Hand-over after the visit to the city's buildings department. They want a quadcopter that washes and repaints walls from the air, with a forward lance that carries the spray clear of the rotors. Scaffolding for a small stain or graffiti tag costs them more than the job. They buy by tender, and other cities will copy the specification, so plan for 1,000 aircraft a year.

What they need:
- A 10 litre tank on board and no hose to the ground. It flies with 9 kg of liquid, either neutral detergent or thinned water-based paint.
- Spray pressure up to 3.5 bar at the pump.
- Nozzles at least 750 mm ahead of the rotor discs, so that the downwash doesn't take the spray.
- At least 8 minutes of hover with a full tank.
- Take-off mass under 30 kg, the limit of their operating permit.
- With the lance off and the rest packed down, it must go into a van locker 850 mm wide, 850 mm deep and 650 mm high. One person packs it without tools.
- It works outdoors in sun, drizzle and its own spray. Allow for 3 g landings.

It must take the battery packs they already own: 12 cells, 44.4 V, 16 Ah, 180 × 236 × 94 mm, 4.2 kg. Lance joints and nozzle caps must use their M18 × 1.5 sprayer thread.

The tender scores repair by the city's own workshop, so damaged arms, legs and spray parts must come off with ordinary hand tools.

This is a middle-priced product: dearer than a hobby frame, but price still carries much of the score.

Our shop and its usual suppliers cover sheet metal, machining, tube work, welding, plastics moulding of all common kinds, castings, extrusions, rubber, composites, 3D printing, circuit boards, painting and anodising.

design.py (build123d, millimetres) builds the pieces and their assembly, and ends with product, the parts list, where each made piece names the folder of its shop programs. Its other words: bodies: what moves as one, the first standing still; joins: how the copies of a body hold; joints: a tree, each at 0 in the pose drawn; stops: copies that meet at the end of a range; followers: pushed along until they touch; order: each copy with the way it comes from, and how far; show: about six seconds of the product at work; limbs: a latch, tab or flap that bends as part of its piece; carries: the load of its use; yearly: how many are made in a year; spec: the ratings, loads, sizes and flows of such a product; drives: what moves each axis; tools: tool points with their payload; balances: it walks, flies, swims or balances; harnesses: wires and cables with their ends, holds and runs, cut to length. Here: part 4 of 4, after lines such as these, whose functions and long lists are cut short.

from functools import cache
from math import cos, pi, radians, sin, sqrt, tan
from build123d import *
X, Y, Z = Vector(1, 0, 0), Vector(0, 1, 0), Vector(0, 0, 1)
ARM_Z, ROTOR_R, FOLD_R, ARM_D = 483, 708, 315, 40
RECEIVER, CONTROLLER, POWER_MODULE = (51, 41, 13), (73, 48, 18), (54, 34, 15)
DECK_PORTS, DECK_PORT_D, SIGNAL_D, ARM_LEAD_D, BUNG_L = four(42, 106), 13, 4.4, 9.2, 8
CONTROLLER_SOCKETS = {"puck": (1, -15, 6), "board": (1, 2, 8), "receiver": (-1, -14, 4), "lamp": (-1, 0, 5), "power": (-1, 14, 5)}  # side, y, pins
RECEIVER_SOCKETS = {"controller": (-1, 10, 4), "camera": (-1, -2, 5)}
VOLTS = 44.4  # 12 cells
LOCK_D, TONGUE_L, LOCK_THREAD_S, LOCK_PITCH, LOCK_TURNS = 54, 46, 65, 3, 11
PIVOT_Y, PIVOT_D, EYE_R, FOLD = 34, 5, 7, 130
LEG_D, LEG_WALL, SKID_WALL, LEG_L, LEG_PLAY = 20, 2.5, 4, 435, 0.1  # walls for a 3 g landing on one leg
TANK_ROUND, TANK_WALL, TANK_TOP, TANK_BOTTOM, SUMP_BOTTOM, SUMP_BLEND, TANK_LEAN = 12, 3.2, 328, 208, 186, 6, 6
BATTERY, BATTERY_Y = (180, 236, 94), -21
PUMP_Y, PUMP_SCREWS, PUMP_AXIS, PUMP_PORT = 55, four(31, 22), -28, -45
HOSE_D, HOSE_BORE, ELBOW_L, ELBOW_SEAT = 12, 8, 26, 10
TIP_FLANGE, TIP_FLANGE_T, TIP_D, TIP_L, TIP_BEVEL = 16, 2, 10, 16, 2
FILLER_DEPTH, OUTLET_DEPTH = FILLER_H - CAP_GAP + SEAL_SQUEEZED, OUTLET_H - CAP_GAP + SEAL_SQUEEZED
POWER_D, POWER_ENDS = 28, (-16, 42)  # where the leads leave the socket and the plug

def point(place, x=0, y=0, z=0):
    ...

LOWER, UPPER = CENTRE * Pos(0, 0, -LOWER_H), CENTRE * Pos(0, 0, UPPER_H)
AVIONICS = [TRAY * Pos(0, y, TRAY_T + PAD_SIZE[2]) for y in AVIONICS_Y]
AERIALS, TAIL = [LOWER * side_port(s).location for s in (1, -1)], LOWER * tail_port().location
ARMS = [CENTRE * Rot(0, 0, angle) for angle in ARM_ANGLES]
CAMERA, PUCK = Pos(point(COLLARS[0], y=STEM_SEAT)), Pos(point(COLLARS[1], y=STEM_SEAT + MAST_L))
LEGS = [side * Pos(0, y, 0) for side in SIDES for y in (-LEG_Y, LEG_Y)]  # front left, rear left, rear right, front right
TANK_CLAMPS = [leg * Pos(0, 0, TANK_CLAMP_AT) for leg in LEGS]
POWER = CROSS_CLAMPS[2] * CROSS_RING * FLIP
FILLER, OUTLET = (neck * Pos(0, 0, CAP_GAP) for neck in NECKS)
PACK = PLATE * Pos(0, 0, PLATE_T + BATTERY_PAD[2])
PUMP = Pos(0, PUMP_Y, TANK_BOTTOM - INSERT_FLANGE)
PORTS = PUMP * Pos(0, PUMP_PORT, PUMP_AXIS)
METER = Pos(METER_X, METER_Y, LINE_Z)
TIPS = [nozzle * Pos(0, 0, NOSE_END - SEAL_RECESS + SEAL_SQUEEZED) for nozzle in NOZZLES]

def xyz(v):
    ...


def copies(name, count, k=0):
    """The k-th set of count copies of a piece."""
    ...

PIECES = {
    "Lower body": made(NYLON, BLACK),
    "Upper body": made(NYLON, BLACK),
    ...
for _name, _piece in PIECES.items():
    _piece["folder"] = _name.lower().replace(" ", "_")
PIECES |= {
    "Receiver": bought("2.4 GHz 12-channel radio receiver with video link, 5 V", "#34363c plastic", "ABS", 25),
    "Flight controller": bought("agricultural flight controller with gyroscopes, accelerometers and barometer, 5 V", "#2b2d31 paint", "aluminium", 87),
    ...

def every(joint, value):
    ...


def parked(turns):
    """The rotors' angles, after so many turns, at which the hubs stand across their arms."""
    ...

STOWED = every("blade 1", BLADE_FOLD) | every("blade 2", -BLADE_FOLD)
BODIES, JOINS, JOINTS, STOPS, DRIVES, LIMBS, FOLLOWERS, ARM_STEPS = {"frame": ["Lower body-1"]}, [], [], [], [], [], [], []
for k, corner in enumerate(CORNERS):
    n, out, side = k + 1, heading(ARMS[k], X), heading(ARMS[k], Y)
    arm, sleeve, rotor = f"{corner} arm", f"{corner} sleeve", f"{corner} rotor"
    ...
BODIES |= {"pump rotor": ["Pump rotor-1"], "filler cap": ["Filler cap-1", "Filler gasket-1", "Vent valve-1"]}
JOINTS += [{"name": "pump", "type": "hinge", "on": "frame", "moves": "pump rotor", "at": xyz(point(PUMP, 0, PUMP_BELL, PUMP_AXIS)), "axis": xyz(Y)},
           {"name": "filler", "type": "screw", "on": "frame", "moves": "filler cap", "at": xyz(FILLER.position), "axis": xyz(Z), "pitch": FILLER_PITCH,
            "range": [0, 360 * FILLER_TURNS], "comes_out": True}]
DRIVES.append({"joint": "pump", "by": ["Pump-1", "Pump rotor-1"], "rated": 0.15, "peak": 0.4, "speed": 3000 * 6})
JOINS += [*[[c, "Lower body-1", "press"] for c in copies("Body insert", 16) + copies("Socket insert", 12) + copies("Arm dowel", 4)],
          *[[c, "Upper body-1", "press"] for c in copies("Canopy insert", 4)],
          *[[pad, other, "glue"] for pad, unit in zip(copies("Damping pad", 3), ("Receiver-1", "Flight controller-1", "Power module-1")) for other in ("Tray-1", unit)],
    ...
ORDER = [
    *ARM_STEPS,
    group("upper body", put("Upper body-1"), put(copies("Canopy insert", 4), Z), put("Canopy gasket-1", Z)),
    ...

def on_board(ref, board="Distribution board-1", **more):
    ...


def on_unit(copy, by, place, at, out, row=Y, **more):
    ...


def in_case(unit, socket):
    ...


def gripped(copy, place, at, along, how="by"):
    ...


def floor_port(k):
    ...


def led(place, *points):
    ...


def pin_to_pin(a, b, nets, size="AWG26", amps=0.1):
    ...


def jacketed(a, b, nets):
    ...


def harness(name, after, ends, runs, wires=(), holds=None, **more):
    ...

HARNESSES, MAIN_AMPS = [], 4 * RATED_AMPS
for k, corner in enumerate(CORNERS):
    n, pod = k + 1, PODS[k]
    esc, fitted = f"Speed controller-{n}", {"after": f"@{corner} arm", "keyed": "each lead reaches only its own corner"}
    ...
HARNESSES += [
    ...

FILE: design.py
    harness("Battery lead", "Battery plug-1",
            {"pack": on_unit("Battery-1", "lead", PACK, (70, BATTERY[1] / 2, 38), Y, Z, pitch=8),
             "plug": on_unit("Power socket-1", "XT90", POWER, (0, 0, POWER_ENDS[1]), Z, drawn="Battery plug-1", amps=180, mm2=16)},
            [["pack", 160, "plug"]], pin_to_pin("pack", "plug", "VBAT GND", "AWG6 silicone", MAIN_AMPS)),
    harness("Pump lead", "Flow meter-1",
            {"power": on_board("J10", fitted_in_place=True), "command": on_board("J12", fitted_in_place=True, keyed="the shortest lead"), "pulses": on_board("J13", fitted_in_place=True),
             "pump": on_unit("Pump-1", "lead", PUMP, (21, -20, PUMP_AXIS), X, pitch=2), "meter": on_unit("Flow meter-1", "lead", METER, (15, 0, 18), X, pitch=1)},
            [["power", 85, "floor"], ["command", 95, "floor"], ["pulses", 100, "floor"],
             *[{"via": via, "cover": "sleeve"} for via in (["floor", 110, "high", 110, *led(TANK_CLAMPS[0], (0, 18, 0)), "low"],
                                                           ["low", 195, *led(PUMP, (160, -70, 0)), "pump hose", 40, "pump"],
                                                           ["low", 185, *led(METER, (145, 15, 45)), "meter hose", 40, "meter"])]],
            [*pin_to_pin("power", "pump", "GND VPUMP", "AWG20 silicone", 1.4), ["PUMP", "command.1", "pump.3", "AWG26 white", 0.1], ["GND", "command.2", "pump.4", "AWG26 black", 0.1],
             *pin_to_pin("pulses", "meter", "+5V FLOW GND")],
            {"floor": floor_port(1), **{name: gripped("Leg-1", LEGS[0], (0, LEG_D / 2 + 2.8, station), -Z, "tie") for name, station in (("high", 365), ("low", 260))},
             "pump hose": gripped("Pump hose-1", PORTS, (54, HOSE_D / 2 + 2.5, 0), -X, "tie"), "meter hose": gripped("Meter hose-1", METER, (51, 0, HOSE_D / 2 + 1.6), -X, "tie")}),
    harness("Module supply", "Tray screw-1", {"board": on_board("J11"), "module": on_unit("Power module-1", "lead", AVIONICS[2], (-POWER_MODULE[0] / 2, 8, 7), -X, pitch=2)},
            [["board", 100, *led(UPPER, (-60, 30, 0)), "module"]], pin_to_pin("board", "module", "GND VPMU", "AWG20 silicone", 0.3)),
    harness("Module output", "Tray screw-1",
            {"module": on_unit("Power module-1", "lead", AVIONICS[2], (-POWER_MODULE[0] / 2, -8, 7), -X, pitch=1), "controller": in_case(1, CONTROLLER_SOCKETS["power"])},
            [["module", 50, "controller"]], pin_to_pin("module", "controller", "+5V +5V VSENSE GND GND", amps=0.7)),
    harness("Command lead", "Tray screw-1", {"board": on_board("J14"), "controller": in_case(1, CONTROLLER_SOCKETS["board"])},
            [["board", 90, *led(UPPER, (54, 0, -2)), "controller"]], pin_to_pin("board", "controller", "M1 M2 M3 M4 PUMP FLOW +5V GND")),
    harness("Receiver lead", "Tray screw-1", {"receiver": in_case(0, RECEIVER_SOCKETS["controller"]), "controller": in_case(1, CONTROLLER_SOCKETS["receiver"])},
            [["receiver", 50, "controller"]], pin_to_pin("receiver", "controller", "+5V SBUS TELEMETRY GND", amps=0.5)),
    harness("Lamp lead", "Tray screw-1", {"lamp": on_unit("Tail lamp-1", "lead", TAIL, (0, 0, 0), -Z, X), "controller": in_case(1, CONTROLLER_SOCKETS["lamp"])},
            [["lamp", 185, *led(UPPER, (-30, 125, -30), (*DECK_PORTS[1], -1)), "deck", 71, "controller"]],
            holds={"deck": {"by": "tape"} | gripped("Upper body-1", UPPER, (-84, 40, SIGNAL_D / 2), -Y, "on")}, cables=[jacketed("lamp", "controller", "+5V LAMP D+ D- GND")]),
    *[harness(f"{side} aerial lead", "Tray screw-1",
              {"aerial": on_unit(f"{side} aerial-1", "lead", aerial, (0, 0, -8), -Z),
               "receiver": on_unit("Receiver-1", "U.FL", AVIONICS[0], (20 * s, 15, RECEIVER[2]), Z, exit=xyz(X * s), keyed="either socket serves")},
              [["aerial", 180, *led(UPPER, (100 * s, 40, -20), (70 * s, 20, -6), (66 * s, -15, 20)), "receiver"]],
              cables=[{"kind": "coax", "d": 1.13, "from": "aerial", "to": "receiver"}]) for side, s, aerial in zip(("Left", "Right"), (1, -1), AERIALS)],
    harness("Puck lead", "Satellite puck-1",
            {"puck": on_unit("Satellite puck-1", "lead", PUCK, (-10, 10, -1.5), -Z), "controller": in_case(1, CONTROLLER_SOCKETS["puck"]) | {"fitted_in_place": True}},
            [["puck", 115, "arm", 125, *led(LOWER, (95, -150, 0), (60, -146, -18)), "floor", 195, *led(UPPER, (*DECK_PORTS[3], -1), (66, -50, 16)), "controller"]],
            holds={"arm": gripped("Inner arm-2", ARMS[1], (195, -(ARM_D + SIGNAL_D) / 2, 0), -X, "tie"), "floor": floor_port(2)},
            cables=[jacketed("puck", "controller", "+5V TX RX SCL SDA GND")]),
    harness("Camera lead", "Camera-1",
            {"camera": on_unit("Camera-1", "lead", CAMERA, (0, 20, -25), Y, X), "receiver": in_case(0, RECEIVER_SOCKETS["camera"]) | {"fitted_in_place": True}},
            [["camera", 180, *led(LOWER, (-138, -120, -10), (-60, -146, -18)), "floor", 165, *led(UPPER, (*DECK_PORTS[2], -1), (-58, -72, 18)), "receiver"]],
            holds={"floor": floor_port(3)}, cables=[jacketed("camera", "receiver", "+5V D- D+ GND SCREEN") | {"kind": "5x0.14 screened twisted-pair cable"}]),
]


THRUST, LIQUID_KG, PUMP_BAR = 147, 9, 3.5  # N a rotor at its peak; the fill; behind the pump (the tank is vented)

product = {
    "name": "Washing and painting quadcopter with a forward lance",
    "yearly": 1000,
    "pieces": PIECES,
    "bodies": BODIES,
    "joins": JOINS,
    "joints": JOINTS,
    "stops": STOPS,
    "limbs": LIMBS,
    "followers": FOLLOWERS,
    "drives": DRIVES,
    "balances": True,
    "tools": [{"on": "Tank-1", "at": [0, -50, (TANK_TOP + TANK_BOTTOM) / 2], "payload_kg": LIQUID_KG}],
    "carries": [{"on": ["Tank-1"], "newtons": 10 * LIQUID_KG}],
    "harnesses": HARNESSES,
    "order": ORDER,
    "show": [
        {"move": parked(4) | {"pump": 2160}, "seconds": 3, "steady": True, "light": True},
        {"move": STOWED | every("lock", 360 * LOCK_TURNS), "seconds": 1},
        {"move": every("fold", FOLD), "seconds": 1.2},
        {"move": every("fold", 0), "seconds": 1.2},
        {"move": every("blade 1", 0) | every("blade 2", 0) | every("lock", 0), "seconds": 1},
    ],
    "spec": {
        "grams": 17700,
        "volts": VOLTS,
        "loads": [{"on": hub, "newtons": THRUST, "way": xyz(Z)} for hub in copies("Propeller hub", 4)]
        + [{"in": wetted, "bar": PUMP_BAR} for wetted in ("Rear liner-1", "Front liner-1", "Fork front-1")],
        "flows": [{"of": "water", "bar": PUMP_BAR, "in": xyz(point(PORTS)), "out": xyz(point(tip, z=TIP_L - 1)), "bore": 1.2} for tip in TIPS]
        + [{"of": "water", "in": xyz(point(OUTLET, z=OUTLET_DEPTH + 2)), "out": xyz(point(PORTS)), "bore": 5}],
    },
}
